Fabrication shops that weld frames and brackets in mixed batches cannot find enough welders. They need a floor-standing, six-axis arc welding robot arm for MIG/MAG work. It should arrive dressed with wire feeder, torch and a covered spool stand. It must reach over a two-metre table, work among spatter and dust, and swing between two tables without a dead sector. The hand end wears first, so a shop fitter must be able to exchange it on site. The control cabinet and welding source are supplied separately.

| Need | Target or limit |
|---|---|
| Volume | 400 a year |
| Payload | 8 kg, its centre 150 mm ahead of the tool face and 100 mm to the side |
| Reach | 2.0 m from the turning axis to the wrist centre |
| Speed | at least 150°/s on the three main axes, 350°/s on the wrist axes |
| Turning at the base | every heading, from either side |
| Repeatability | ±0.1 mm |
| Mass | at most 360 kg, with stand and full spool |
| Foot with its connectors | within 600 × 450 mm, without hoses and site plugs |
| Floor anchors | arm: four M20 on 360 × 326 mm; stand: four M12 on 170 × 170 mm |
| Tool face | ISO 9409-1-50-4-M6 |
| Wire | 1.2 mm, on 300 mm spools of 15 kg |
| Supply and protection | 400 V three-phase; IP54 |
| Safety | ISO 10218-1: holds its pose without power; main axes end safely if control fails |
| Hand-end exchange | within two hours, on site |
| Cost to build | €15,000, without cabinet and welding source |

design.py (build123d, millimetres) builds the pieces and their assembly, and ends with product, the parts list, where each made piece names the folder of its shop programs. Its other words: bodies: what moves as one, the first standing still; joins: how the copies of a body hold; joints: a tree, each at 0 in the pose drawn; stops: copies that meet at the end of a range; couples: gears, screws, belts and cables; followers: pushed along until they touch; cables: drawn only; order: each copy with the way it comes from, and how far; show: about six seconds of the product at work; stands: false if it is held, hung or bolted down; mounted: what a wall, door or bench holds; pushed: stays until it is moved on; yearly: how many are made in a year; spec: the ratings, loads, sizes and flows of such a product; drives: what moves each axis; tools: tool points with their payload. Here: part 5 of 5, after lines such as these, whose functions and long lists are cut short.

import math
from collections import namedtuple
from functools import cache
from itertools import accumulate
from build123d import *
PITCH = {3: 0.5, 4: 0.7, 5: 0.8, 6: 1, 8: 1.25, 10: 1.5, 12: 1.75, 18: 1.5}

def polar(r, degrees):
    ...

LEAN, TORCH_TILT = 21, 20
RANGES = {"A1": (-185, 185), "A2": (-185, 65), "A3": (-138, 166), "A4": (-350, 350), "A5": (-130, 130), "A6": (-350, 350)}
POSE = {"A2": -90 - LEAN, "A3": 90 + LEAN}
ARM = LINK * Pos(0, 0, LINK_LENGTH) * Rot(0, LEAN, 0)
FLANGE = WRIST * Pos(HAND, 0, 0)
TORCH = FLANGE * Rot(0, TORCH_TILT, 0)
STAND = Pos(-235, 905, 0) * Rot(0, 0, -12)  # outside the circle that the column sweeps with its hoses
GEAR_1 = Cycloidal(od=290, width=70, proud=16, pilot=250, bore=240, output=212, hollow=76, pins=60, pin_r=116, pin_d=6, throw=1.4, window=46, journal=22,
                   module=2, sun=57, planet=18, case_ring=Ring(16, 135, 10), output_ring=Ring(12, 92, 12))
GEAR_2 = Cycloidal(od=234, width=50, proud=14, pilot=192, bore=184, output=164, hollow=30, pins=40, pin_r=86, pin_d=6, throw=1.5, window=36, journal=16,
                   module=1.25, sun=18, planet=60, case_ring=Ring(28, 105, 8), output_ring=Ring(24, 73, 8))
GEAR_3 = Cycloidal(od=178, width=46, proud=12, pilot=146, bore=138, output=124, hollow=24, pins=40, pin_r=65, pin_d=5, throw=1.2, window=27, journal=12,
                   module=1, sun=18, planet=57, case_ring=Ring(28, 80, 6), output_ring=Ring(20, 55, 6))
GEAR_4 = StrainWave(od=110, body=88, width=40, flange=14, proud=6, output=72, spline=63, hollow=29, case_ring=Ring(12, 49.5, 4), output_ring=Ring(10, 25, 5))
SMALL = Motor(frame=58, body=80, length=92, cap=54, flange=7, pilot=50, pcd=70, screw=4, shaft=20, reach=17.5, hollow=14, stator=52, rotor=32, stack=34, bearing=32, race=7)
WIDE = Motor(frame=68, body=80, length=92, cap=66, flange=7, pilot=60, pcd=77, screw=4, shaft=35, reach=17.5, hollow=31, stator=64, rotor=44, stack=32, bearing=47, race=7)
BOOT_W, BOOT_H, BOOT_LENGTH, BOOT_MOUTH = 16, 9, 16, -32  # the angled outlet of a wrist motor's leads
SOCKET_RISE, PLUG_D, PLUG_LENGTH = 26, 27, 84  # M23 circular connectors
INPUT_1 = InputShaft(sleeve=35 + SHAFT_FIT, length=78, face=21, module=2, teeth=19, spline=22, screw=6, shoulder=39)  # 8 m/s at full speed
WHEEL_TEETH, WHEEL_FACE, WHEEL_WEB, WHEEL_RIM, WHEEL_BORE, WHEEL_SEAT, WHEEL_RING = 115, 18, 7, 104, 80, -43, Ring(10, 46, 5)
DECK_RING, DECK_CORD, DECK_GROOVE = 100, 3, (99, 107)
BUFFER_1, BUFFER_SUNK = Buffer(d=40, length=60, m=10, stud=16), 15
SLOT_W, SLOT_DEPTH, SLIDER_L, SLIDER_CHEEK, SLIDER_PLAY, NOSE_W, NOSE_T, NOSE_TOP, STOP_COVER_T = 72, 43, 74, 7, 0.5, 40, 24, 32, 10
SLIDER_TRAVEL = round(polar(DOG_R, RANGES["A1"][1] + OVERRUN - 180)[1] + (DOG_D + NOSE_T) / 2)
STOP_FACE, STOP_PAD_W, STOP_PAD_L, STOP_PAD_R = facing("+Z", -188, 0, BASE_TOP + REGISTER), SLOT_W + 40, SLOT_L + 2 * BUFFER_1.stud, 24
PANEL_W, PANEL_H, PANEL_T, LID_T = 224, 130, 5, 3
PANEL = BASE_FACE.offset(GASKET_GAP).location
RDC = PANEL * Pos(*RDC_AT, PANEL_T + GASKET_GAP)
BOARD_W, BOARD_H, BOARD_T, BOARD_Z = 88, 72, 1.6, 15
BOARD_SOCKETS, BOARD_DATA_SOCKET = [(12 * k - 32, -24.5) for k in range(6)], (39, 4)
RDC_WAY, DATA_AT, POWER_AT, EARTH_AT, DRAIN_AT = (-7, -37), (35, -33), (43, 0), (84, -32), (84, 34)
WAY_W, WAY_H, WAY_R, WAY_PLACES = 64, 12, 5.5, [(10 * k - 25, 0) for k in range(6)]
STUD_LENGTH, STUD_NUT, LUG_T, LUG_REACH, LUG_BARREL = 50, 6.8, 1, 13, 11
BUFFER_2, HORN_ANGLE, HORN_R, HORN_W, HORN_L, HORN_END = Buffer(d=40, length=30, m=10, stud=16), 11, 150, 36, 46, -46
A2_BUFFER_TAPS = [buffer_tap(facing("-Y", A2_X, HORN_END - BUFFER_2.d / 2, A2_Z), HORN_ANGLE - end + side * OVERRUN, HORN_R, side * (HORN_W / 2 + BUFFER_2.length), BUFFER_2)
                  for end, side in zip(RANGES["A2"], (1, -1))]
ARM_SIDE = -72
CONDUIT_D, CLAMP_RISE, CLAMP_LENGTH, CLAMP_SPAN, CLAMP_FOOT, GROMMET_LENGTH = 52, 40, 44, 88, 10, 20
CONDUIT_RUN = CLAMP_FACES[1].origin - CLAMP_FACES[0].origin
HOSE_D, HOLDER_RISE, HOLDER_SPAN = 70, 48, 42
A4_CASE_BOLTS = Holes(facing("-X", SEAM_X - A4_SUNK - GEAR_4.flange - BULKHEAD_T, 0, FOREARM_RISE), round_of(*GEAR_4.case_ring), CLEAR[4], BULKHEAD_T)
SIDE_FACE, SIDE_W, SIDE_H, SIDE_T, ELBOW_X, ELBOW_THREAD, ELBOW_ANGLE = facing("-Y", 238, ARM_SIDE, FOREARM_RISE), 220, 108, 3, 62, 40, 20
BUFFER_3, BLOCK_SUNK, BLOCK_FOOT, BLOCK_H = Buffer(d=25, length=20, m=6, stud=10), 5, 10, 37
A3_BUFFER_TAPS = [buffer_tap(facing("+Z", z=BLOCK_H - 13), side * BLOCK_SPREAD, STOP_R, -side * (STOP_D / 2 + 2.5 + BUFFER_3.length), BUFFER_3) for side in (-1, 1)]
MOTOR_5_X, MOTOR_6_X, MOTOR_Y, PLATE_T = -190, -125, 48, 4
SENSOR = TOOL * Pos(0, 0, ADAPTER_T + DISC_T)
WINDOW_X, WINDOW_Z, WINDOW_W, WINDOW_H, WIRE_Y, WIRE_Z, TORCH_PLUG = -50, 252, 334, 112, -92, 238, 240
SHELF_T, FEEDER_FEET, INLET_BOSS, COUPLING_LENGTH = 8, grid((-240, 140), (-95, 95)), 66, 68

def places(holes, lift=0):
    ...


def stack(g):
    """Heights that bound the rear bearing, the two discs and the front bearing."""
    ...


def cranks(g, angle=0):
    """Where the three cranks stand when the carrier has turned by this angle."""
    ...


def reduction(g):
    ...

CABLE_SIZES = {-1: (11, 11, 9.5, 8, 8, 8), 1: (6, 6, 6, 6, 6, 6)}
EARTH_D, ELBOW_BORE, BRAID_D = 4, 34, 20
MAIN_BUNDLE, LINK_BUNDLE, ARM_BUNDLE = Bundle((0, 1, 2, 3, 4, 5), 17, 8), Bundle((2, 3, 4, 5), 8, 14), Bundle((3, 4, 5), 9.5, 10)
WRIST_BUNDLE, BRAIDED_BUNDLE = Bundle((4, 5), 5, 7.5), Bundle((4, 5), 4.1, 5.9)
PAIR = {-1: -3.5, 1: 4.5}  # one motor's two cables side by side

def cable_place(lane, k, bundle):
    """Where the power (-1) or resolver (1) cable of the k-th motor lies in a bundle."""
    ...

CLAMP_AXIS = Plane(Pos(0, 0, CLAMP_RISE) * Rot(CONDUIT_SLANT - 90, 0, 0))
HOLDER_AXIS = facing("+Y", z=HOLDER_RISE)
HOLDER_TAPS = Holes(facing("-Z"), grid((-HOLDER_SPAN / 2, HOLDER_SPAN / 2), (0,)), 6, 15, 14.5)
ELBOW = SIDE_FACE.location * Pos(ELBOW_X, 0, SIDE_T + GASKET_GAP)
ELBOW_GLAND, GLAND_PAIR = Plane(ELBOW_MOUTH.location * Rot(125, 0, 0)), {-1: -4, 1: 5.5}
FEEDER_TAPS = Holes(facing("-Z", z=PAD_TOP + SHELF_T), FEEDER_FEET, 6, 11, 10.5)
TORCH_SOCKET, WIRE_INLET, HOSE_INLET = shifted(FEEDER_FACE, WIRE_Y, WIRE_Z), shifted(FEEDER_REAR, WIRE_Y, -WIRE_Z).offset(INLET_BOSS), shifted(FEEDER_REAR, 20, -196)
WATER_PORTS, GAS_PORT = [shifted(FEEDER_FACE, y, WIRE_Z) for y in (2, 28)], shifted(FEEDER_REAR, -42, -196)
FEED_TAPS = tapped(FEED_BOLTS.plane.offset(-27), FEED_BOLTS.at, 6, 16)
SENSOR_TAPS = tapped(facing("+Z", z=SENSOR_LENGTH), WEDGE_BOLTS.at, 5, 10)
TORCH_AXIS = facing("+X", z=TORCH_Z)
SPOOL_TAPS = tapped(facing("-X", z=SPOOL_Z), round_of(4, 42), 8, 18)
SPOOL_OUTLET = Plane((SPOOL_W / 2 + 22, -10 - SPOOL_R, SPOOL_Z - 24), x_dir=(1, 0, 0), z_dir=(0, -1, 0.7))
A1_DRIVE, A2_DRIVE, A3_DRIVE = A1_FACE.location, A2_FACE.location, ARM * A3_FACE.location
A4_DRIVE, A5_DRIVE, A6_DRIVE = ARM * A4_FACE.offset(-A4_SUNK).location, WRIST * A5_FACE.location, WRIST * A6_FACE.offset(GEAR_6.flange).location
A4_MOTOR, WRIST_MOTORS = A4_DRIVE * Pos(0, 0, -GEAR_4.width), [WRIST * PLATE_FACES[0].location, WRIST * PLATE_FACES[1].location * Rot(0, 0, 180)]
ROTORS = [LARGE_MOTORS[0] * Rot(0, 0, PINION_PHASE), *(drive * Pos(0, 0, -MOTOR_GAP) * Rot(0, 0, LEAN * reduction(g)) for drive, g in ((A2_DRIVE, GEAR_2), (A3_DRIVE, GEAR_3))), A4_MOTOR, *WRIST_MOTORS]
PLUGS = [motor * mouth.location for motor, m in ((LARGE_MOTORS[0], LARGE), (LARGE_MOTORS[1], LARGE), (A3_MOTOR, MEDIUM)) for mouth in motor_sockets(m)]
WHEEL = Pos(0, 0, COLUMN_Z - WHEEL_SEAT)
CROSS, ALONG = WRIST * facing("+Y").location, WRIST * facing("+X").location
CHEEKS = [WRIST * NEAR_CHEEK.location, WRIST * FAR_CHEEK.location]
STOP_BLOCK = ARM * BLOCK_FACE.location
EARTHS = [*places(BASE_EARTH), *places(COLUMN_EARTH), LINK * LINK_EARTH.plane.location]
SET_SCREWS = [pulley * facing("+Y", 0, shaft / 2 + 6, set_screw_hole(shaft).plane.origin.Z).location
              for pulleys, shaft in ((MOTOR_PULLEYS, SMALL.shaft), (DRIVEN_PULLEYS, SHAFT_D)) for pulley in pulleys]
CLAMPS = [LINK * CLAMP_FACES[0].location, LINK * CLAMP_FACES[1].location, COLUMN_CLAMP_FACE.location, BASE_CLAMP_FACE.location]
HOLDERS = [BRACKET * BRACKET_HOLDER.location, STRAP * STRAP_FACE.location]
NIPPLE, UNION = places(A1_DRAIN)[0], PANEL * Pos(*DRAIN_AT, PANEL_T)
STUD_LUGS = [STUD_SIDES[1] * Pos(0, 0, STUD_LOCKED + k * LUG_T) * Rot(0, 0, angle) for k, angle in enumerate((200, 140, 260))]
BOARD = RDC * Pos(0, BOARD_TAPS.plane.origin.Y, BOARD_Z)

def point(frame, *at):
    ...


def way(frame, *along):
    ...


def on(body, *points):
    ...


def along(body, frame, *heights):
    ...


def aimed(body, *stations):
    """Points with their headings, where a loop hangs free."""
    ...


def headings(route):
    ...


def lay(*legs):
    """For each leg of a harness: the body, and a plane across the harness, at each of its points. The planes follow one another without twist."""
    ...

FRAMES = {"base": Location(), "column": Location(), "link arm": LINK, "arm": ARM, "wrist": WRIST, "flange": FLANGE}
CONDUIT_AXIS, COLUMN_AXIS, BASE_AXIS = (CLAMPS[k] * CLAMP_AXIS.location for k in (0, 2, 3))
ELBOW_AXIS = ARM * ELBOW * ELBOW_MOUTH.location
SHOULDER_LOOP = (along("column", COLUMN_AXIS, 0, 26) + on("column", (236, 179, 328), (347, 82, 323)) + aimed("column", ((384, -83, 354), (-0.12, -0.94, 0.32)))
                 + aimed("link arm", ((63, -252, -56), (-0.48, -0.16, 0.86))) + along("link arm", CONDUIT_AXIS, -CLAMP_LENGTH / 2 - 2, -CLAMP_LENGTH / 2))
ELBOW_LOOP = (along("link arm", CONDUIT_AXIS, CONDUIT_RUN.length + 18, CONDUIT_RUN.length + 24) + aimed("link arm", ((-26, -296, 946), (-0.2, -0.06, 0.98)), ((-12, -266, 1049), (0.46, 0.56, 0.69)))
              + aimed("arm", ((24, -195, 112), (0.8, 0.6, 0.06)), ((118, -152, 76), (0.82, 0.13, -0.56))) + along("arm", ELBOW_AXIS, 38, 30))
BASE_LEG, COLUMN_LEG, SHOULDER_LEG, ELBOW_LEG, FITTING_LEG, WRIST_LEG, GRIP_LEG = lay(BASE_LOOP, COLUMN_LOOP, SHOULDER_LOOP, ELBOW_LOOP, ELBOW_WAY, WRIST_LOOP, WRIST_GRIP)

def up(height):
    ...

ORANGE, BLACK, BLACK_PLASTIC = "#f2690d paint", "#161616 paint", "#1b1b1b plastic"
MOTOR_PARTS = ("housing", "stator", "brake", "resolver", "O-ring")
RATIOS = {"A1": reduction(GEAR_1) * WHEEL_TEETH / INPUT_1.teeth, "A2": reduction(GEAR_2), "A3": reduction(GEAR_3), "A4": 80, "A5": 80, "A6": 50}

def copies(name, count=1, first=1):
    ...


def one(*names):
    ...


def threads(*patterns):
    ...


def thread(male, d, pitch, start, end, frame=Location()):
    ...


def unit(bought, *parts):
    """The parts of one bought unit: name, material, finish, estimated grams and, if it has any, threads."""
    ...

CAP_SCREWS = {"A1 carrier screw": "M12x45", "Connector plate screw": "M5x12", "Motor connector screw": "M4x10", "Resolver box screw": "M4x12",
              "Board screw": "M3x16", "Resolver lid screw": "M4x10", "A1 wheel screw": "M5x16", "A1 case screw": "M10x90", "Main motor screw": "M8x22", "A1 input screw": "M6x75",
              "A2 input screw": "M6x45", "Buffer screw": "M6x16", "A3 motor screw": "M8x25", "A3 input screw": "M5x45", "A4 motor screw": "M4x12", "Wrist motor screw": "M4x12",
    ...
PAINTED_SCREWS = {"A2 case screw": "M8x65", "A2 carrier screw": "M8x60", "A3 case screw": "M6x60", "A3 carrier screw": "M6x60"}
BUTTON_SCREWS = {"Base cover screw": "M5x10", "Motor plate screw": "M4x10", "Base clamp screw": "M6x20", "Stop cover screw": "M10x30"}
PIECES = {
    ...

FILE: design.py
    **unit("rubber sealing cap for a 22 mm bore, 4 high", ("A6 end cap", "rubber NBR", "black rubber", 1)),
    **unit("slit grommet for thirteen cables, 52 mm", ("Cable grommet", "rubber NBR", "black rubber", 39)),
    **unit("slit grommet for eight cables, 52 mm", ("Conduit grommet", "rubber NBR", "black rubber", 45)),
    **unit("slit grommet for six cables, 34 mm", ("Elbow grommet", "rubber NBR", "black rubber", 18)),
    **unit("slit grommet for four cables, 28 mm", ("Wrist grommet", "rubber NBR", "black rubber", 12)),
    **unit("slit grommet for six cables in a row, 64x12", ("Box grommet", "rubber NBR", "black rubber", 7)),
    **unit("buffer plug for a 62 mm hole, head 65x5", ("Access cap", "rubber NBR", "black rubber", 35)),
    **unit("sealing plug with grip for a 6 mm hole", ("Zeroing plug", "rubber NBR", "black rubber", 1)),
    **unit("magnetic screw plug M18x1.5 with bonded seal", ("Oil plug", "steel", ORANGE, 28, thread(True, 18, 1.5, 0, -10))),
    **unit("magnetic screw plug M10x1 with bonded seal", ("A3 oil plug", "steel", ORANGE, 9, thread(True, 10, 1, 0, -10))),
    **unit("screw plug M10x1 with bonded seal", ("Grease plug", "steel", "zinc steel", 9, thread(True, 10, 1, 0, -10))),
    **{name: unit(f"polyurethane stop buffer {b.d}x{b.length}, {shore} Shore A, with steel stud M{b.m}", (name, "polyurethane", "#d9530b plastic", grams, thread(True, b.m, PITCH[b.m], 0, -b.stud)))[name]
       for name, b, shore, grams in (("A1 buffer", BUFFER_1, 95, 120), ("A2 buffer", BUFFER_2, 90, 75), ("A3 buffer", BUFFER_3, 90, 20))},
    **unit("self-adhesive type plate 64x18", ("Type plate", "aluminium", BLACK, 3)),
    **unit("large washer ISO 7093 M6", ("Hose guide washer", "steel", "zinc steel", 2.8)),
    **{name: unit(f"toothed contact lock washer NF E 25-511 Z M{m}", (name, "steel", "zinc steel", grams))[name]
       for name, m, grams in (("Resolver box washer", 4, 0.25), ("Earth washer", 6, 0.8), ("Earth stud washer", 8, 1.7))},
    **unit("tinned ring lug M8 for 6 mm2, angled", ("Earth lug", "copper", "nickel", 2.5)),
    **unit("toothed belt HTD 500-5M-9", ("A5 belt", "rubber CR", "black rubber", 18)),
    **unit("toothed belt HTD 370-5M-9", ("A6 belt", "rubber CR", "black rubber", 14)),
    **unit("hardened mitre gear, module 1, 24 teeth", ("Mitre gear", "steel", "steel", 20)),
    **unit("parallel key DIN 6885 A 3x3x8", ("Key", "steel", "steel", 0.5)),
    **unit("ball bearing 6809-2RS, 45x58x7", ("Support bearing inner ring", "steel", "chrome", 15), ("Support bearing outer ring", "steel", "chrome", 25)),
    **unit("ball bearing 6814, 70x90x10", ("Centre bearing inner ring", "steel", "chrome", 65), ("Centre bearing outer ring", "steel", "chrome", 70)),
    **unit("ball bearing 6007-2RS, 35x62x14", ("Pinion bearing inner ring", "steel", "chrome", 70), ("Pinion bearing outer ring", "steel", "chrome", 85)),
    # The small bearings of the wrist are sealed and greased for life
    **{f"{name} bearing {ring} ring": {"bought": f"BEARING {size}"} for name, size in (("Shaft", 6900), ("Neck", 6000)) for ring in ("inner", "outer")},
    **unit("elbow conduit fitting M40", ("Conduit elbow", "aluminium", "aluminium", 190, thread(True, ELBOW_THREAD, 1.5, 0, -12)), ("Conduit socket", "PA6", BLACK_PLASTIC, 90)),
    **unit("highly flexible corrugated robot conduit, 52 mm", ("Conduit", "polyurethane", BLACK_PLASTIC, 190)),
    **unit("hinged conduit clip, 52 mm", ("Conduit clamp", "PA6", BLACK_PLASTIC, 130)),
    **unit("hinged hose clip, 70 mm, with M6 brass inserts", ("Hose holder", "PA6", BLACK_PLASTIC, 150, threads(HOLDER_TAPS))),
    **unit("hinged sliding hose guide, 70 mm, with M6 brass inserts", ("Hose guide", "PA6", BLACK_PLASTIC, 170, threads(HOLDER_TAPS))),
    **unit("torch shock sensor 24 V", ("Shock sensor", "aluminium", "aluminium", 750, threads(SENSOR_TAPS)), ("Sensor boot", "rubber NBR", "black rubber", 60), ("Sensor lens", "PC", "#b01010 plastic", 1),
           ("Sensor plug", "PA6", BLACK_PLASTIC, 10)),
    **unit("gas-cooled robot MIG torch 350 A, 22 degree neck", ("Torch body", "PA6-GF30", BLACK_PLASTIC, 650), ("Torch ferrule", "brass", "brass", 70), ("Torch collar", "aluminium", "aluminium", 60),
           ("Torch neck", "brass", "brass", 300), ("Gas nozzle", "copper", "nickel", 90), ("Contact tip", "copper", "copper", 60)),
    **unit("torch cable with central plug", ("Torch plug", "PA6", BLACK_PLASTIC, 600, thread(False, 32, 2, 4, 18))),
    **unit("robot wire feeder 42 V 100 W, four rolls", ("Feeder case", "aluminium", "#1e1e1e paint", 3600, threads(FEEDER_TAPS) + thread(True, 32, 2, 18, 4, TORCH_SOCKET.location)
            + [t for port in (*WATER_PORTS, GAS_PORT, WIRE_INLET) for t in thread(False, 12, 1, 0, -8, port.location)]),
           ("Feeder window", "PC", "clear", 200), ("Feed block", "aluminium", "#3a3a3a paint", 1100), ("Feed roll", "steel", "steel", 140), ("Feed motor", "steel", BLACK, 2200, threads(FEED_TAPS)),
           ("Feed motor screw", "steel", "zinc steel", 11, thread(True, 6, 1, 0, -40)), ("Gas valve", "brass", "brass", 180, thread(True, 12, 1, 4, -8, GAS_PORT.location)),
           ("Water coupling", "brass", "brass", 30, thread(True, 12, 1, 0, -8))),  # the couplings stay shut with a gas-cooled torch
    **unit("spool holder with M8 inserts, cover and a 15 kg spool of wire", ("Spool cover", "HDPE", BLACK_PLASTIC, 1800, threads(SPOOL_TAPS) + thread(False, 12, 1, 0, -8, SPOOL_OUTLET.location)),
           ("Wire spool", "steel", "copper", 15000)),
    **unit("quick coupling M12x1 for wire conduit", ("Wire coupling", "aluminium", "aluminium", 100, thread(True, 12, 1, 0, -8))),
    **unit("nickel-plated brass spacer 3.2x6x11", ("Board spacer", "brass", "nickel", 1.9)),  # with the screws, they earth the cables' screens to the box
    **unit("slotted spring pin ISO 8752 3x18", ("Mitre pin", "spring steel", "blackened steel", 0.6)),
    **unit("large washer ISO 7093 M4", ("A5 input washer", "steel", "zinc steel", 0.8)),
    **unit("barbed hose nipple M10x1 for 8 mm, with bonded seal", ("Drain nipple", "brass", "brass", 14, thread(True, 10, 1, 0, -10))),
    **unit("barbed bulkhead union M16x1.5 for 8 mm hose, with seal and cap nut", ("Drain union", "steel", "zinc steel", 50, thread(True, 16, 1.5, 0, -12))),
    **unit("lock nut M16x1.5, steel", ("Drain union nut", "steel", "zinc steel", 2.5, thread(False, 16, 1.5, 3, 0))),
    **unit("ear clamp for 14 mm hose", ("Gas hose clamp", "stainless steel 304", "stainless steel", 2)),
    **unit("stepless ear clamp for 8x14 oil hose", ("Drain hose clamp", "stainless steel 304", "stainless steel", 2)),
    "Circlip": {"bought": "circlip DIN 472 22x1", "material": "spring steel", "finish": "blackened steel", "grams": 1.1, "flexible": True},  # closed with pliers to go in
    "Deck O-ring": {"bought": f"ORING {DECK_RING}x{DECK_CORD}"}, "Pulley set screw": {"bought": "ISO4026 M3x6"},
    "Earth nut": {"bought": "ISO4032 M8"}, "Flange dowel": {"bought": "ISO2338 6x16"}, "Bracket dowel": {"bought": "ISO2338 4x30"}, "Key pin": {"bought": "ISO2338 4x12"},
    "Base clamp nut": {"bought": "ISO4032 M6"}, "Earth stud": {"bought": f"ISO4026 M8x{STUD_LENGTH}", "finish": "zinc steel"}, "A4 case washer": {"bought": "ISO7089 M4"}, "Hose bracket washer": {"bought": "ISO7089 M10"},
    **{name: {"bought": f"ISO4762 {size}", "finish": "zinc steel"} for name, size in CAP_SCREWS.items()},
    **{name: {"bought": f"ISO4762 {size}", "finish": ORANGE} for name, size in PAINTED_SCREWS.items()},
    **{name: {"bought": f"ISO7380 {size}", "finish": "zinc steel"} for name, size in BUTTON_SCREWS.items()},
}


# ---- What moves as one, and how
def motor_frame(name, k=1):
    return [f"{name} {part}-{k}" for part in MOTOR_PARTS if f"{name} {part}" in PIECES] + copies(f"{name} bearing", 2, 2 * k - 1)


def motor(name, k=1):
    return motor_frame(name, k) + [f"{name} rotor-{k}"]


def reducer_frame(axis):
    return one(f"{axis} reducer case", f"{axis} output seal", f"{axis} case O-ring") + copies(f"{axis} main bearing", 2)


def reducer(axis):
    return reducer_frame(axis) + one(f"{axis} reducer carrier") + copies(f"{axis} crankshaft", 3) + copies(f"{axis} cycloid disc", 2)


def wave_frame(axis):
    return one(f"{axis} circular spline", f"{axis} crossed roller bearing")


def wave(axis):
    return wave_frame(axis) + one(f"{axis} flexspline", f"{axis} wave generator")


def bearing(name, k=1):
    return [f"{name} bearing {ring} ring-{k}" for ring in ("inner", "outer")]


FEEDER = one("Feeder case", "Feeder window", "Feed block", "Feed motor", "Gas valve") + copies("Feed roll", 4) + copies("Water coupling", 2) + copies("Feed motor screw", 2)
TORCH_PARTS = one("Torch body", "Torch ferrule", "Torch collar", "Torch neck", "Gas nozzle", "Contact tip")
SENSOR_PARTS = one("Shock sensor", "Sensor boot", "Sensor lens", "Sensor plug")
# Each main axis: its reducer, the body and angle of the carrier, and which way the carrier turns in the case.
MAIN_AXES = [("A1", GEAR_1, A1_DRIVE, "base", 0, 1), ("A2", GEAR_2, A2_DRIVE, "link arm", LEAN, -1), ("A3", GEAR_3, A3_DRIVE, "link arm", LEAN, 1)]

BODIES = {
    "base": one("Base"),
    "column": one("Rotating column", "Cable tube seal", "Hose bracket", "Hose guide") + reducer_frame("A1") + reducer_frame("A2") + motor_frame("Main motor", 1) + motor_frame("Main motor", 2)
    + copies("A1 case screw", 16) + copies("A2 case screw", 28) + copies("Oil plug", 3) + copies("Main motor screw", 8) + copies("Motor plug", 4) + copies("Bracket spacer", 2)
    + copies("Hose bracket screw", 2) + copies("Hose holder screw", 2) + ["Conduit clamp-3"] + copies("Conduit clamp screw", 2, 5) + copies("A2 buffer", 2)
    + one("A1 dog", "A1 dog screw", "Harness keeper", "Conduit grommet", "Centre bearing outer ring", "Pinion bearing outer ring") + copies("Keeper screw", 2)
    + copies("Hose guide washer", 2) + copies("Hose bracket washer", 2) + ["Cable grommet-2", "Earth screw-2", "Earth washer-2"],

    "link arm": one("Link arm", "A2 reducer carrier", "A3 reducer carrier", "Conduit", "Hose strap") + copies("A2 carrier screw", 24) + copies("A3 carrier screw", 20)
    + copies("Conduit clamp", 2) + copies("Conduit clamp screw", 4) + copies("Hose strap screw", 2) + ["Hose holder-1", "Earth screw-3", "Earth washer-3"] + copies("Hose holder screw", 2, 3)
    + one("A2 pressure ring", "A3 pressure ring"),
    "arm": one("Arm housing", "A3 stop block", "Type plate", "Side plate", "Conduit elbow", "Elbow nut", "Conduit socket", "Side plate gasket", "Feeder shelf", "Torch plug", "Gas hose clamp") + reducer_frame("A3")
    + motor_frame("A3 motor") + motor_frame("A4 motor") + wave_frame("A4") + FEEDER + copies("A3 case screw", 28) + copies("Buffer screw", 2) + copies("A3 motor screw", 4)
    + copies("Motor plug", 2, 5) + copies("A4 motor screw", 4) + copies("A4 case screw", 12) + copies("Side plate screw", 8) + copies("Shelf screw", 4) + copies("Feeder screw", 4)
    + copies("A3 oil plug", 2) + copies("A3 buffer", 2) + copies("A4 case washer", 12) + one("Elbow grommet", "Guard bush") + ["Wire coupling-2"],
    "wrist": one("Wrist housing", "A4 flexspline", "A5 flexspline", "Access cap", "A5 belt", "A6 belt", "Support bearing outer ring", "Shaft bearing outer ring") + motor_frame("Wrist motor", 1)
    + motor_frame("Wrist motor", 2) + copies("A4 output screw", 10) + copies("Wrist cover", 2) + copies("Wrist cover screw", 14) + copies("Motor plate", 2) + copies("Motor plate screw", 8)
    + copies("Wrist motor screw", 8) + copies("A5 output screw", 8) + copies("Wrist cover gasket", 2)
    + one("Guard tube", "Wrist grommet", "A4 pressure ring", "Zeroing plug", "A5 sleeve", "Circlip", "Shaft seal"),
    "head": one("Swivel head", "Journal", "Support bearing inner ring", "Neck bearing outer ring") + wave_frame("A5") + wave_frame("A6") + copies("A5 case screw", 12) + copies("A6 case screw", 8)
    + copies("Journal screw", 4) + copies("Shaft bearing outer ring", 3, 2) + ["Circlip-2", "Shaft seal-2"] + copies("Grease plug", 2),
    "flange": one("Tool flange", "A6 flexspline", "A6 end cap", "Flange dowel", "Flange adapter", "Insulating disc", "Torch wedge", "Torch bracket", "Torch cap") + SENSOR_PARTS + TORCH_PARTS
    + copies("Tool flange screw", 8) + copies("Adapter screw", 4) + copies("Insulating disc screw", 4) + copies("Sensor screw", 3) + copies("Wedge screw", 2)
    + copies("Torch bracket screw", 2) + copies("Torch cap screw", 2) + copies("Bracket dowel", 2) + copies("Key pin", 2),
    "A1 slider": one("A1 slider"),
    "A1 rotor": one("Main motor rotor", "A1 input shaft", "A1 input screw", "Pinion bearing inner ring"),
    "A1 wheel": one("A1 centre gear", "A1 wheel", "Centre bearing inner ring") + copies("A1 wheel screw", 10),
    "A2 rotor": ["Main motor rotor-2"] + one("A2 input shaft", "A2 input screw"),
    "A3 rotor": one("A3 motor rotor", "A3 input shaft", "A3 input screw"),
    "A4 rotor": one("A4 motor rotor", "A4 wave generator"),
    "A5 rotor": ["Wrist motor rotor-1", "Motor pulley-1", "Pulley set screw-1"],
    "A5 input": one("A5 wave generator", "A5 input shaft", "A5 input washer", "A5 input screw", "Driven pulley", "Shaft bearing inner ring") + copies("Key", 2, 2) + ["Pulley set screw-3", "Shaft bearing inner ring-4"],
    "A6 rotor": ["Wrist motor rotor-2", "Motor pulley-2", "Pulley set screw-2"],
    "A6 cross shaft": one("Cross shaft", "Key", "Mitre gear", "Mitre pin") + ["Driven pulley-2", "Pulley set screw-4"] + copies("Shaft bearing inner ring", 2, 2),
    "A6 input": one("A6 wave generator", "Neck bearing inner ring") + ["Mitre gear-2", "Mitre pin-2"],
    **{f"{axis} crank {k}": [f"{axis} crankshaft-{k}"] for axis, *_ in MAIN_AXES for k in (1, 2, 3)},
    **{f"{axis} disc {k}": [f"{axis} cycloid disc-{k}"] for axis, *_ in MAIN_AXES for k in (1, 2)},
}


def hinge(name, on, frame, moves=None, axis=()):
    limits = {"range": [end - POSE.get(name, 0) for end in RANGES[name]]} if name in RANGES else {}
    return {"name": name, "type": "hinge", "on": on, "moves": moves or name, "at": point(frame), "axis": way(frame, *axis), **limits}


def couple(follows, drive, follower, driver, ratio=None, **more):
    return {"follows": follows, "drive": drive, "between": [follower, driver], **({"ratio": ratio} if ratio else {}), **more}


JOINTS = [
    hinge("A1", "base", A1_DRIVE, "column", (0, 0, -1)), hinge("A2", "column", A2_DRIVE, "link arm", (0, 0, -1)), hinge("A3", "link arm", A3_DRIVE, "arm", (0, 0, -1)),
    hinge("A4", "arm", A4_DRIVE, "wrist"), hinge("A5", "wrist", CROSS, "head"), hinge("A6", "head", A6_DRIVE, "flange"),
    *(hinge(f"A{k + 1} rotor", on, ROTORS[k]) for k, on in enumerate(("column", "column", "arm", "arm", "wrist", "wrist"))),
    hinge("A1 wheel", "column", WHEEL), hinge("A5 input", "wrist", A5_DRIVE), hinge("A6 cross shaft", "head", CHEEKS[1]), hinge("A6 input", "head", A6_DRIVE),
    *(hinge(f"{axis} crank {k + 1}", on, drive * place) for axis, g, drive, on, angle, _ in MAIN_AXES for k, place in enumerate(cranks(g, angle))),
    *(hinge(f"{axis} disc {k + 1}", f"{axis} crank 1", drive * cranks(g, angle)[0] * Pos(side * g.throw, 0, stack(g)[k + 1]))
      for axis, g, drive, _, angle, _ in MAIN_AXES for k, side in enumerate((1, -1))),
    {"name": "A1 stop", "type": "slide", "on": "base", "moves": "A1 slider", "at": point(STOP_FACE.location, 0, 0, -SLOT_DEPTH / 2), "axis": [0, 1, 0], "range": [-SLIDER_TRAVEL, SLIDER_TRAVEL]},
]
COUPLES = [
    *(couple(f"{axis} disc {k}", axis, f"{axis} cycloid disc-{k}", f"{axis} reducer {part}-1", sense * g.pins, unit=True)
      for (axis, g, *_, sense), part in zip(MAIN_AXES, ("case", "carrier", "case")) for k in (1, 2)),
    *(couple(f"{axis} crank {k}", f"{axis} disc 1", f"{axis} crankshaft-{k}", f"{axis} cycloid disc-1", -1, unit=True) for axis, *_ in MAIN_AXES for k in (1, 2, 3)),
    couple("A1 wheel", "A1 crank 1", "A1 centre gear-1", "A1 crankshaft-1", reduction(GEAR_1) / GEAR_1.pins, unit=True),
    couple("A1 rotor", "A1 wheel", "A1 input shaft-1", "A1 wheel-1", WHEEL_TEETH / INPUT_1.teeth),
    couple("A2 rotor", "A2 crank 1", "A2 input shaft-1", "A2 crankshaft-1", -RATIOS["A2"] / GEAR_2.pins),
    couple("A3 rotor", "A3 crank 1", "A3 input shaft-1", "A3 crankshaft-1", -RATIOS["A3"] / GEAR_3.pins),
    couple("A4 rotor", "A4", "A4 wave generator-1", "A4 flexspline-1", -RATIOS["A4"], unit=True),
    couple("A5 input", "A5", "A5 wave generator-1", "A5 circular spline-1", -RATIOS["A5"] - 1, unit=True),
    couple("A5 rotor", "A5 input", "Motor pulley-1", "Driven pulley-1", belt="A5 belt-1"),
    couple("A6 input", "A6", "A6 wave generator-1", "A6 flexspline-1", -RATIOS["A6"], unit=True),
    couple("A6 cross shaft", "A6 input", "Mitre gear-1", "Mitre gear-2", -1),
    # The cross shaft also turns with the head, so the A6 rotor makes up for A5 as well
    couple("A6 rotor", "A6 cross shaft", "Motor pulley-2", "Driven pulley-2", belt="A6 belt-1"),
]
JOINS = [
    ["Cable tube-1", "Base-1", "press"], ["V-ring-1", "Cable tube-1", "press"], ["Cable tube seal-1", "Rotating column-1", "press"], ["Access cap-1", "Wrist housing-1", "press"], ["Zeroing plug-1", "Wrist housing-1", "press"],
    ["Cable grommet-1", "Conduit clamp-4", "clamp"], ["Cable grommet-2", "Harness keeper-1", "press"], ["Conduit grommet-1", "Conduit clamp-3", "clamp"], ["Elbow grommet-1", "Conduit elbow-1", "press"],
    ["Guard tube-1", "A4 flexspline-1", "press"], ["Guard bush-1", "A4 motor housing-1", "press"], ["Wrist grommet-1", "Guard tube-1", "press"], ["Box grommet-1", "Resolver box-1", "press"],
    ["Feeder window-1", "Feeder case-1", "glue"],
    ["Type plate-1", "Arm housing-1", "glue"],
    ["Mitre pin-1", "Cross shaft-1", "press"], ["Mitre pin-2", "A6 wave generator-1", "press"], ["Shaft seal-1", "A5 sleeve-1", "press"], ["Shaft seal-2", "Journal-1", "press"],
    *([f"Shaft bearing inner ring-{k}", shaft, "press"] for shaft, rings in (("A5 input shaft-1", (1,)), ("Cross shaft-1", (2, 3))) for k in rings),
    ["Support bearing inner ring-1", "Journal-1", "press"], ["Neck bearing inner ring-1", "A6 wave generator-1", "press"], ["A6 end cap-1", "A6 flexspline-1", "press"],
    ["Centre bearing inner ring-1", "A1 centre gear-1", "press"], ["Pinion bearing inner ring-1", "A1 input shaft-1", "press"],
    ["Flange dowel-1", "Tool flange-1", "press"], *([pin, "Torch wedge-1", "press"] for pin in ("Key pin-1", *copies("Bracket dowel", 2))), ["Key pin-2", "Torch bracket-1", "press"],
    ["Conduit-1", "Conduit clamp-1", "clamp"], ["Conduit-1", "Conduit clamp-2", "clamp"], ["Stand post-1", "Stand sole-1", "weld"],
]


# ---- Order of assembly
ABOVE, BELOW, FRONT, BEHIND, NEAR, FAR = [0, 0, 1], [0, 0, -1], [1, 0, 0], [-1, 0, 0], [0, -1, 0], [0, 1, 0]


def put(what, side=None, travel=60):
    what = what if isinstance(what, list) else [what if what[0] == "@" or what[-1].isdigit() else f"{what}-1"]
    return {"put": what, **({"from": side, "travel": travel} if side else {})}


def put_round(what, *moves):
    """Goes in round a corner; the moves lead from its place outward."""
    return {**put(what), "path": list(moves)}


def group(name, *steps):
    return {"group": name, "steps": list(steps)}


def main_motor_steps(axis, name, k, side, shaft=None):
    plug, shaft_side = 2 * int(axis[1]) - 1, [-v for v in side]
    return [group(f"{axis} motor", put(motor(name, k)), put(shaft or f"{axis} input shaft", shaft_side), put(f"{axis} input screw", shaft_side, 120), put(copies("Motor plug", 2, plug), way(PLUGS[plug]), 200)),
            put(f"@{axis} motor", side, 260), put(copies(f"{name} screw", 4, 4 * k - 3), side, 260)]


def belt_drive_groups(axis, k, side):
    return [group(f"{axis} motor", put(motor("Wrist motor", k)), put(f"Motor plate-{k}", side), put(copies("Wrist motor screw", 4, 4 * k - 3), [-v for v in side], 110), put(f"Motor pulley-{k}", side),
                  put(f"Pulley set screw-{k}", way(SET_SCREWS[k - 1]))),
            # The belt goes on with the driven pulley, slack and held aside while the set screw is tightened
            group(f"{axis} pulley", put(f"Driven pulley-{k}"), put(f"Pulley set screw-{k + 2}", way(SET_SCREWS[k + 1])), put(f"{axis} belt", [-v for v in side]))]


def belt_drive_steps(axis, k, side):
    return [put(f"@{axis} motor", side, 130), put(copies("Motor plate screw", 4, 4 * k - 3), side), put(f"@{axis} pulley", side),
            put(f"Wrist cover gasket-{k}", side), put(f"Wrist cover-{k}", side), put(copies("Wrist cover screw", 7, 7 * k - 6), side)]


def wrist_screw_steps(k):
    """An A4 case screw goes in with its washer through the side plate's opening, and forward beside the A4 motor."""
    seat = places(A4_CASE_BOLTS)[k - 1].position - SIDE_FACE.origin
    return [group(f"wrist screw {k}", put(f"A4 case screw-{k}"), put(f"A4 case washer-{k}", FRONT)),
            put_round(f"@wrist screw {k}", [-round(seat.X), 0, 0], [0, round(-ARM_SIDE - seat.Y), -round(seat.Z)], [0, 2 * ARM_SIDE, 0])]


# Harness and hoses are drawn in before each cover closes, and the oil plugs come out again for filling at the end
ORDER = [
    group("A1 gear", put(reducer("A1") + one("A1 centre gear")), put("A1 wheel", ABOVE), put(copies("A1 wheel screw", 10), ABOVE), put(bearing("Centre"), ABOVE)),
    group("base", put("Base"), put("Cable tube", ABOVE), put("Deck O-ring", ABOVE, 220), put("Drain nipple", BELOW, 220), put("Drain hose clamp-1", BELOW, 220),
          put("Earth washer-1", BELOW, 220), put("Earth screw-1", BELOW, 220),
          *(put_round(f"A1 buffer-{k}", [0, y, 0], [0, 0, 60]) for k, y in ((1, 25), (2, -25))),
          put("A1 slider", ABOVE), put("Stop cover", ABOVE), put(copies("Stop cover screw", 8), ABOVE)),
    group("base cover", put("Base cover"), put("Conduit clamp-4", ABOVE), put(copies("Base clamp screw", 2), BELOW), put(copies("Base clamp nut", 2), ABOVE, 80), put("Cable grommet-1", way(BASE_AXIS))),
    group("foot", put("Rotating column"), put("A1 dog", BELOW), put("A1 dog screw", BELOW, 130), put("Cable tube seal", BELOW, 110), put("@A1 gear", BELOW, 110), put(copies("A1 case screw", 16), BELOW, 110),
          put("@base", BELOW, 220), put(copies("A1 carrier screw", 12), BELOW, 240), put("Base cover gasket", BELOW), put("@base cover", BELOW, 110), put(copies("Base cover screw", 5), BELOW)),
    put("@foot"), put("Oil plug-1", ABOVE), put(copies("Oil plug", 2, 2), FAR), *(put(f"A2 buffer-{k}", way(tap.plane.location), 30) for k, tap in enumerate(A2_BUFFER_TAPS, 1)),
    put("V-ring", ABOVE, 30), put("Harness keeper", ABOVE, 30), put(copies("Keeper screw", 2), ABOVE), put("Cable grommet-2", ABOVE), put("Earth washer-2", ABOVE), put("Earth screw-2", ABOVE),
    group("lid", put("Resolver lid"), put("Data connector", BEHIND), put("Data connector nut", FRONT)),
    group("earth stud", put("Earth stud"), put("Earth nut-1", BEHIND), put("Earth stud washer-1", FRONT)),
    group("panel", put("Connector plate"), put("@earth stud", BEHIND), put("Earth stud washer-2", FRONT), put("Earth nut-2", FRONT), put("Earth stud washer-3", BEHIND), put("Earth nut-3", BEHIND),
          *(put(lug, FRONT) for lug in copies("Earth lug", 3)), put("Earth stud washer-4", FRONT), put("Earth nut-4", FRONT),
          put("Drain union", BEHIND), put("Drain union nut", FRONT), put("Drain hose clamp-2", FRONT),
          put("Motor connector", BEHIND), put(copies("Motor connector screw", 4), BEHIND), put("Resolver box gasket", BEHIND),
          put("Resolver box", BEHIND), put(copies("Resolver box washer", 4), BEHIND), put(copies("Resolver box screw", 4), BEHIND), put("Box grommet", BEHIND),
          put(copies("Board spacer", 4), BEHIND), put("Resolver board", BEHIND),
          put(copies("Board screw", 4), BEHIND), put("Resolver lid gasket", BEHIND), put("@lid", BEHIND), put(copies("Resolver lid screw", 4), BEHIND)),
    put("Connector plate gasket", BEHIND), put("@panel", BEHIND), put(copies("Connector plate screw", 6), BEHIND),
    put(reducer("A2"), NEAR, 180), put(copies("A2 case screw", 28), NEAR, 180),
    group("A1 pinion", put("A1 input shaft"), put(bearing("Pinion"), ABOVE)),
    *main_motor_steps("A1", "Main motor", 1, ABOVE, "@A1 pinion"), *main_motor_steps("A2", "Main motor", 2, FAR),
    put("Link arm", NEAR, 100), put("A2 pressure ring", NEAR, 100), put(copies("A2 carrier screw", 24), NEAR, 130), put("Earth washer-3", NEAR), put("Earth screw-3", NEAR),
    group("arm", put("Arm housing"), put(reducer("A3"), NEAR), put(copies("A3 case screw", 28), NEAR, 80), put("A3 stop block", NEAR), put(copies("Buffer screw", 2), NEAR),
          *(put(f"A3 buffer-{k}", way(STOP_BLOCK * tap.plane.location), 30) for k, tap in enumerate(A3_BUFFER_TAPS, 1)),
          put("A3 oil plug-1", BEHIND), put("A3 oil plug-2", BELOW), put("Type plate", NEAR)),
    put("@arm", FAR, 80), put("A3 pressure ring", NEAR, 100), put(copies("A3 carrier screw", 20), NEAR, 130), *main_motor_steps("A3", "A3 motor", 1, FAR),
    group("A4 gear", put(wave("A4")), put("Guard tube", FRONT, 170), put("Wrist grommet", FRONT)),
    group("A6 gear", put(wave("A6")), put(bearing("Neck"), BEHIND), put("Mitre gear-2", BEHIND), put("Mitre pin-2", FAR), put("A6 end cap", FRONT)),
    group("tool flange", put("Tool flange"), put("Flange dowel", FRONT)),
    group("head", put("Swivel head"), put("@A6 gear", FRONT, 90), put(copies("A6 case screw", 8), FRONT), put(bearing("Shaft", 4), NEAR), put(wave("A5"), NEAR), put(copies("A5 case screw", 12), NEAR),
          put("@tool flange", FRONT), put(copies("Tool flange screw", 8), FRONT), put(copies("Grease plug", 2), BEHIND)),
    group("A5 shaft", put("A5 input shaft"), put(bearing("Shaft", 1), NEAR), put("A5 sleeve", NEAR), put("Circlip-1", FAR), put("Shaft seal-1", FAR), put(copies("Key", 2, 2), FRONT)),
    group("cross shaft", put("Cross shaft"), put("Shaft seal-2", NEAR), put(bearing("Shaft", 2), NEAR), put(bearing("Shaft", 3), FAR), put("Key", FRONT),
          put("Journal", FAR), put("Circlip-2", NEAR), put(bearing("Support"), NEAR), put("Mitre gear-1", NEAR), put("Mitre pin-1", FRONT)),
    group("A4 motor", put(motor("A4 motor")), put("Guard bush", BEHIND)), *belt_drive_groups("A5", 1, NEAR), *belt_drive_groups("A6", 2, FAR),
    # The wrist is built and run on the bench with all three of its drives
    group("wrist", put("Wrist housing"), put("@A4 gear", BEHIND), put("A4 pressure ring", FRONT, 500), put(copies("A4 output screw", 10), FRONT, 500), put("Access cap", FRONT, 160),
          put("@head", FRONT, 120), put("@A5 shaft", NEAR), put("A5 input washer", FAR, 90), put("A5 input screw", FAR, 90),
          put("@cross shaft", FAR), put(copies("Journal screw", 4), FAR), put(copies("A5 output screw", 8), NEAR), put("Zeroing plug", FAR),
          *belt_drive_steps("A5", 1, NEAR), *belt_drive_steps("A6", 2, FAR),
          put("@A4 motor", BEHIND, 150), put(copies("A4 motor screw", 4), BEHIND, 110)),
    put("@wrist", FRONT, 180), *(step for k in range(GEAR_4.case_ring.count) for step in wrist_screw_steps(k + 1)),
    group("conduit", put("Conduit"), put("Conduit clamp-1", way(CLAMPS[0] * CLAMP_AXIS.location, 0, 0, -1)), put("Conduit clamp-2", way(CLAMPS[0] * CLAMP_AXIS.location))),
    put("@conduit", NEAR, 80), put(copies("Conduit clamp screw", 4), NEAR, 100), put("Conduit clamp-3", FAR), put(copies("Conduit clamp screw", 2, 5), FAR, 100),
    put("Conduit grommet", way(COLUMN_AXIS, 0, 0, -1)),
    group("side plate", put("Side plate"), put(one("Conduit elbow", "Conduit socket"), NEAR), put("Elbow nut", FAR), put("Elbow grommet", FAR)),
    put("Side plate gasket", NEAR), put("@side plate", NEAR), put(copies("Side plate screw", 8), NEAR, 100),
    group("hose strap", put("Hose strap"), put("Hose holder", NEAR), put(copies("Hose holder screw", 2, 3), FAR)),
    put("@hose strap", NEAR), put(copies("Hose strap screw", 2), NEAR),
    group("hose bracket", put("Hose bracket"), put("Hose guide", BEHIND), put(copies("Hose guide washer", 2), FRONT), put(copies("Hose holder screw", 2), FRONT)),
    put(copies("Bracket spacer", 2), NEAR), put("@hose bracket", NEAR), put(copies("Hose bracket washer", 2), NEAR), put(copies("Hose bracket screw", 2), NEAR),
    put("Feeder shelf", ABOVE), put(copies("Shelf screw", 4), ABOVE), put(FEEDER, ABOVE), put(copies("Feeder screw", 4), BELOW, 30), put("Torch plug", FRONT), put("Gas hose clamp", BEHIND),
    put("Flange adapter", FRONT), put(copies("Adapter screw", 4), FRONT), put("Insulating disc", FRONT), put(copies("Insulating disc screw", 4), FRONT),
    group("wedge", put("Torch wedge"), put("Key pin-1", BEHIND), put(copies("Bracket dowel", 2), way(TORCH, 1, 0, 0))),
    put(SENSOR_PARTS, FRONT), put(copies("Sensor screw", 3), FRONT, 120), put("@wedge", FRONT), put(copies("Wedge screw", 2), FRONT),
    put("Torch bracket", way(TORCH, 1, 0, 0)), put(copies("Torch bracket screw", 2), way(TORCH, 1, 0, 0)), put("Key pin-2", way(TORCH)),
    put(TORCH_PARTS, way(TORCH)), put("Torch cap", way(TORCH)), put(copies("Torch cap screw", 2), way(TORCH)),
    put("Stand sole", ABOVE), put("Stand post", ABOVE), put("Spool carrier", way(STAND, 1, 0, 0)), put(copies("Spool carrier screw", 4), way(STAND, 1, 0, 0)),
    put(one("Spool cover", "Wire spool"), way(STAND, 1, 0, 0)), put(copies("Spool cover screw", 4), way(STAND, -1, 0, 0)), put("Wire coupling-1", way(STAND * SPOOL_OUTLET.location)), put("Wire coupling-2", BEHIND),
]


# ---- Cables and hoses
def strand(leg, x=0, y=0):
    """The route of one cable at its place in the harness."""
    return [(body, plane.from_local_coords((x, y, 0)), plane.z_dir) for body, plane in leg]


def cable(d, route, finish="black rubber"):
    return {"d": d, "finish": finish, "through": [[body, [round(v, 2) for v in p], [round(v, 4) for v in h]] for (body, p, _), h in zip(route, headings(route))]}


def tie(body, frame, *radii):
    """A cable tie round the frame's axis."""
    ring = [point(FRAMES[body].inverse() * frame, *polar(r, 360 * k / len(radii)), 0) for k, r in enumerate(radii)]
    return on(body, *ring, ring[0])


# Behind the elbow, a tie holds gas hose and wire conduit to the welding hose
HOSE_TIE = Plane((-473, -134, -211), x_dir=(0, -1, 0), z_dir=(-0.5, 0, 0.86)).location
# The welding hose slides in the column's guide: A1 and A2 draw up to 0.6 m from a slack loop on the floor
WELDING_HOSE = (on("base", (-560, -620, 35), (-480, -900, 35), (-200, -900, 35), (-140, -630, 35), (-300, -420, 70)) + along("column", HOLDERS[0] * HOLDER_AXIS.location, -70, 0, 70)
                + on("column", (-275, -332, 550))
                + on("link arm", (-185, -338, 282), (-75, -340, 410)) + along("link arm", HOLDERS[1] * HOLDER_AXIS.location, -25, 25) + on("link arm", (-76, -298, 672), (-183, -195, 675))
                + on("arm", (-400, -140, -295), point(HOSE_TIE), (-545, -90, 40), (-450, -5, 180)) + along("arm", ARM * HOSE_INLET.location, 50, 1))
OUTLET = STAND * SPOOL_OUTLET.location
WIRE_BOW = Edge.make_spline([point(OUTLET, 0, 0, COUPLING_LENGTH), (-430, 535, 565), (-570, 385, 510)], [way(OUTLET), (-0.65, -0.55, -0.45)])
SPIRAL_LEG, = lay([("base", WIRE_BOW @ (k / 90), WIRE_BOW % (k / 90)) for k in range(91)])
STUD_BARRELS, LUG_WIRE, EARTH_SIDE = [lug * Pos(LUG_REACH, 0) for lug in STUD_LUGS], (2 * LUG_T, 2 * LUG_BARREL), 105


def motor_cables(lane, plug):
    """One torsion cable to each of the six motors; lane -1 carries power and brake, lane 1 resolver and thermistor."""
    # The cables of A4, A5 and A6 part at keyed in-line plugs behind the A4 motor, within reach of the side plate's opening; drawn as one cable
    result, beside = [], PAIR[lane]
    for k, d in enumerate(CABLE_SIZES[lane]):
        if lane < 0:
            route = along("base", PANEL * Pos(*POWER_AT) * Pos(0, 13 * k - 33), PANEL_T - 14, -30)
        else:
            route = along("base", RDC * Pos(*RDC_WAY) * Pos(*WAY_PLACES[k]), BOARD_Z, -36)
        route += strand(BASE_LEG, *cable_place(lane, k, MAIN_BUNDLE))
        for bundle, leg in ((LINK_BUNDLE, COLUMN_LEG + SHOULDER_LEG + ELBOW_LEG), (ARM_BUNDLE, FITTING_LEG), (BRAIDED_BUNDLE, WRIST_LEG), (WRIST_BUNDLE, GRIP_LEG)):
            if k in bundle.motors:
                route += strand(leg, *cable_place(lane, k, bundle))
        if k == 0:
            route += on("column", (12, 34, 495 + 9 * lane)) + along("column", PLUGS[1 - plug], PLUG_LENGTH + 8, PLUG_LENGTH - 8)
        elif k == 1:
            route += on("column", (0, 36, 476), (-16, 112 + 10 * lane, 450), (16, 132 + 16 * lane, 410)) + along("column", PLUGS[3 - plug], PLUG_LENGTH, PLUG_LENGTH - 8)
        elif k == 2:
            route += along("arm", ARM * ELBOW * ELBOW_GLAND.location * Pos(GLAND_PAIR[lane], 0), 24, 42) + on("arm", (272, -92 + beside, -40), (215, -55 + beside, -74), (70, -22, -106 + beside))
            route += along("arm", PLUGS[4 + plug], PLUG_LENGTH + 10, PLUG_LENGTH - 8)
        else:
            body, motor, m = ("arm", A4_MOTOR, WIDE) if k == 3 else ("wrist", WRIST_MOTORS[k - 4], SMALL)
            route += on(body, *{3: [(298, -32 + beside, 64), (322, beside - 8, 80)],
                                4: [(-290, 14 + beside, 22), (MOTOR_5_X - 36, 20 + beside, 34)],
                                5: [(-290, beside - 8, 30), (MOTOR_5_X, beside - 16, 43), (MOTOR_6_X - 34, beside - 18, 41)]}[k])
            route += along(body, motor * Pos(beside, (m.frame + BOOT_H) / 2, BOOT_MOUTH), -2, 0)
        result.append(cable(d, route))
    return result


def resolver_cores(k):
    """The four pairs and the screen's drain wire of a resolver cable, from the end of its jacket to the plug on the board."""
    return along("base", RDC * Pos(*RDC_WAY) * Pos(*WAY_PLACES[k]), BOARD_Z, BOARD_Z + 11) + along("base", BOARD * Pos(*BOARD_SOCKETS[k]), 11, BOARD_T)


def earth_lug(body, k, angle):
    """The end of an earth wire under its screw, leaving at this angle; its flat ring lug is not drawn."""
    return on(body, *(point(FRAMES[body].inverse() * EARTHS[k], *polar(r, angle), z) for r, z in ((6, 3), (22, 9))))


# Supply rails, all but the welding source's from the cabinet, whose two-channel stop circuit removes torque and drops the brakes:
#   400 V three-phase from six servo drives, through the motor connector: A1 and A2 20 A peak on its 40 A poles, A3 10 A and A4 4 A on its 16 A poles, A5 and A6 4 A on six 10 A poles
#   24 V, 4 A in all for the six brakes, through twelve 10 A poles and two more cores of each power cable
#   earth from the motor connector to the stud on the connector plate, from there by wires to base, column and link arm, and on a core of each power cable to its motor and so to arm and wrist
#   24 V, 0.3 A for the resolver board, through the data connector; the board excites and reads the six resolvers and thermistors
#   42 V, 3 A for feed motor and gas valve, and 350 A for the arc, from the welding source through the welding hose
#   24 V loop of the shock sensor, through its lead, the torch cable and the feeder's control socket to the stop input
CABLES = [
    cable(CONDUIT_D, SHOULDER_LOOP, BLACK_PLASTIC), cable(CONDUIT_D, ELBOW_LOOP + along("arm", ELBOW_AXIS, 24, 16), BLACK_PLASTIC), cable(HOSE_D, WELDING_HOSE, BLACK_PLASTIC),
    # The torch cable is 1100 long, bowed to the near side, so that it still bends on 3.5 diameters with the torch turned up and back
    cable(38, along("arm", ARM * TORCH_SOCKET.location, TORCH_PLUG - 2, TORCH_PLUG)
          + aimed("arm", ((519, -77, 241), (10, -1, 1.5)), ((616, -125, 237), (7, -6.5, -3)), ((655, -213, 188), (1.5, -9, -3.5)), ((706, -305, 162), (7.5, -6, -2.5)), ((809, -335, 151), (10, 0.5, 1.5)),
                  ((901, -306, 201), (5.5, 4.5, 6.5)), ((925, -234, 278), (-1.5, 8, 6)), ((906, -132, 310), (0.5, 10, -0.5)), ((940, -35, 276), (5.5, 6.5, -5)))
          + along("flange", TORCH * TORCH_AXIS.location, 0, 2), BLACK_PLASTIC),
    # wire conduit, and the spiral guard on its first length
    cable(4, on("base", *(plane.from_local_coords(polar(10, 90 * k)) for k, (_, plane) in enumerate(SPIRAL_LEG))), BLACK_PLASTIC),
    cable(15, strand(SPIRAL_LEG[::10]) + on("base", (-790, 240, 345), (-825, 120, 145), (-700, -20, 60), (-540, -120, 170), (-500, -155, 370))
          + on("column", (-575, -170, 585)) + on("arm", (-450, -195, -480), point(HOSE_TIE, *polar(43, -30), 0), (-552, -138, -20), (-510, -100, 173))
          + along("arm", ARM * WIRE_INLET.location, COUPLING_LENGTH + 10, COUPLING_LENGTH)),
    # gas hose
    cable(14, on("base", (-500, -560, 8), (-400, -380, 8), (-200, -330, 50)) + on("column", (-111, -330, 302), (-172, -280, 619))
          + on("arm", (-280, -215, -450), point(HOSE_TIE, 42, 0, 0), (-510, -148, -4), (-450, -90, 150)) + along("arm", ARM * GAS_PORT.location, 50, 6)),
    # control lead from the torch plug to the feeder, and the shock sensor's lead
    cable(8, on("arm", (292, WIRE_Y, 270), (235, -100, 290), (200, -100, 335), (215, -60, 372), (225, 0, 345), (250, 10, 270), (300, -5, 200), (420, 15, 150), (390, 70, 160), (300, 76, 176), (270, 76, 176))),
    cable(6, along("flange", SENSOR * Pos(-35, 35), 66, 74) + on("flange", (128, -12, 42), (142, 30, 44), (180, 32, 54), (200, -20, 88), (182, -48, 134), (128, -24, 170))),
    # A1 drain hose, and the earth wire from the motor connector to the stud
    cable(14, along("base", NIPPLE, 7, 23) + on("base", (-56, 6, 128), (-95, 22, 116), (-150, 62, 92)) + along("base", UNION, -36, -13)),
    cable(EARTH_D, along("base", PANEL * Pos(*POWER_AT) * Pos(-11, -38), PANEL_T - 14, -34) + on("base", point(PANEL, 50, -43, -52)) + along("base", STUD_BARRELS[0], *LUG_WIRE[::-1]), "#7fa82a plastic"),
    # earth wires from the stud to the base and to the column, and on to the link arm outside the shoulder loop
    cable(EARTH_D, along("base", STUD_BARRELS[1], *LUG_WIRE) + on("base", (-165, 20, 140), (-105, -62, 146)) + earth_lug("base", 0, 180)[::-1], "#7fa82a plastic"),
    cable(EARTH_D, along("base", STUD_BARRELS[2], *LUG_WIRE) + strand(BASE_LEG) + on("column", (-4, 26, 454), (-30, 52, 436)) + earth_lug("column", 1, 180)[::-1], "#7fa82a plastic"),
    cable(EARTH_D, earth_lug("column", 1, 80) + on("column", (14, 150, 416), (90, 196, 392)) + strand(SHOULDER_LEG[2:-2], *polar((CONDUIT_D + EARTH_D) / 2, EARTH_SIDE))
          + on("link arm", (-14, -218, 60)) + earth_lug("link arm", 2, -90)[::-1]),
    # from the data connector to the resolver board
    cable(4, on("base", *(point(RDC, *p) for p in ((*DATA_AT, 32), (43, -26, 27), (43, -8, 33), (40, 9, 31))), point(BOARD, *BOARD_DATA_SOCKET, BOARD_T))),
    *motor_cables(-1, 0), *motor_cables(1, 1), *(cable(3, resolver_cores(k)) for k in MAIN_BUNDLE.motors),
    cable(BRAID_D, strand(WRIST_LEG[1:]), BLACK_PLASTIC),  # the braided sleeve on the wrist's four cables
    *(cable(3, tie(body, plane.location * Rot(0, 0, EARTH_SIDE), CONDUIT_D / 2 + EARTH_D + 1, *[CONDUIT_D / 2 + 1] * 11), BLACK_PLASTIC) for body, plane in SHOULDER_LEG[2:-2]),  # they hold the earth wire
    cable(4, tie("arm", ARM * HOSE_TIE, 51, 42, *[37] * 8, 43, 52), BLACK_PLASTIC),
    *(cable(3, tie("link arm", CONDUIT_AXIS * up(z + CLAMP_LENGTH / 2 + 1), *[CONDUIT_D / 2 + 1] * 12), "white plastic") for z in (0, CONDUIT_RUN.length)),
]

product = {
    "name": "Arc welding robot arm",
    "yearly": 400,
    "pieces": PIECES,
    "bodies": BODIES,
    "joins": JOINS,
    "joints": JOINTS,
    "couples": COUPLES,
    "followers": [{"joint": "A1 stop", "between": one("A1 slider", "A1 dog"), "pushed": True}],
    "stops": [{"joint": "A1 stop", "at": side * SLIDER_TRAVEL, "between": ["A1 slider-1", f"A1 buffer-{k}"]} for k, side in ((1, -1), (2, 1))],
    "drives": [{"joint": axis, "by": [f"{name} stator-{k}", f"{name} rotor-{k}"], "rated": rated, "peak": peak, "speed": speed, "brake": True, **({"with": "A5"} if axis == "A6" else {})}
               for axis, name, k, rated, peak, speed in (("A1", "Main motor", 1, 1000, 2300, 200), ("A2", "Main motor", 2, 1200, 2500, 175), ("A3", "A3 motor", 1, 450, 900, 190),
                                                         ("A4", "A4 motor", 1, 50, 120, 430), ("A5", "Wrist motor", 1, 33, 51, 430), ("A6", "Wrist motor", 2, 16, 34, 630))],
    "tools": [{"on": "Tool flange-1", "at": point(FLANGE), "payload_kg": 8}],
    "cables": CABLES,
    "order": ORDER,
    "show": [{"move": {"A1": -20, "A2": 42, "A3": -22, "A4": 25, "A5": 40, "A6": -30}, "seconds": 1.6},
             {"move": {"A1": 20, "A2": 42, "A3": -22, "A4": -25, "A5": 40, "A6": 30}, "seconds": 2.2, "steady": True},
             {"move": {"A1": 10, "A2": 25, "A3": -5, "A4": 0, "A5": -92, "A6": 0}, "seconds": 1.4},
             {"move": {"A1": 0, "A2": 0, "A3": 0, "A4": 0, "A5": 0, "A6": 0}, "seconds": 1.2}],
    "stands": False,
    "mounted": ["Base-1", "Stand sole-1"],  # on the site's four M20 and four M12 anchors
    # 255 kg for the robot; 38 kg estimated for feeder, torch, brackets and the stand with its spool
    "spec": {"grams": 293000, "volts": 400, "ip": 54, "mates": [["Tool flange-1", "PCD 50"]]},
}
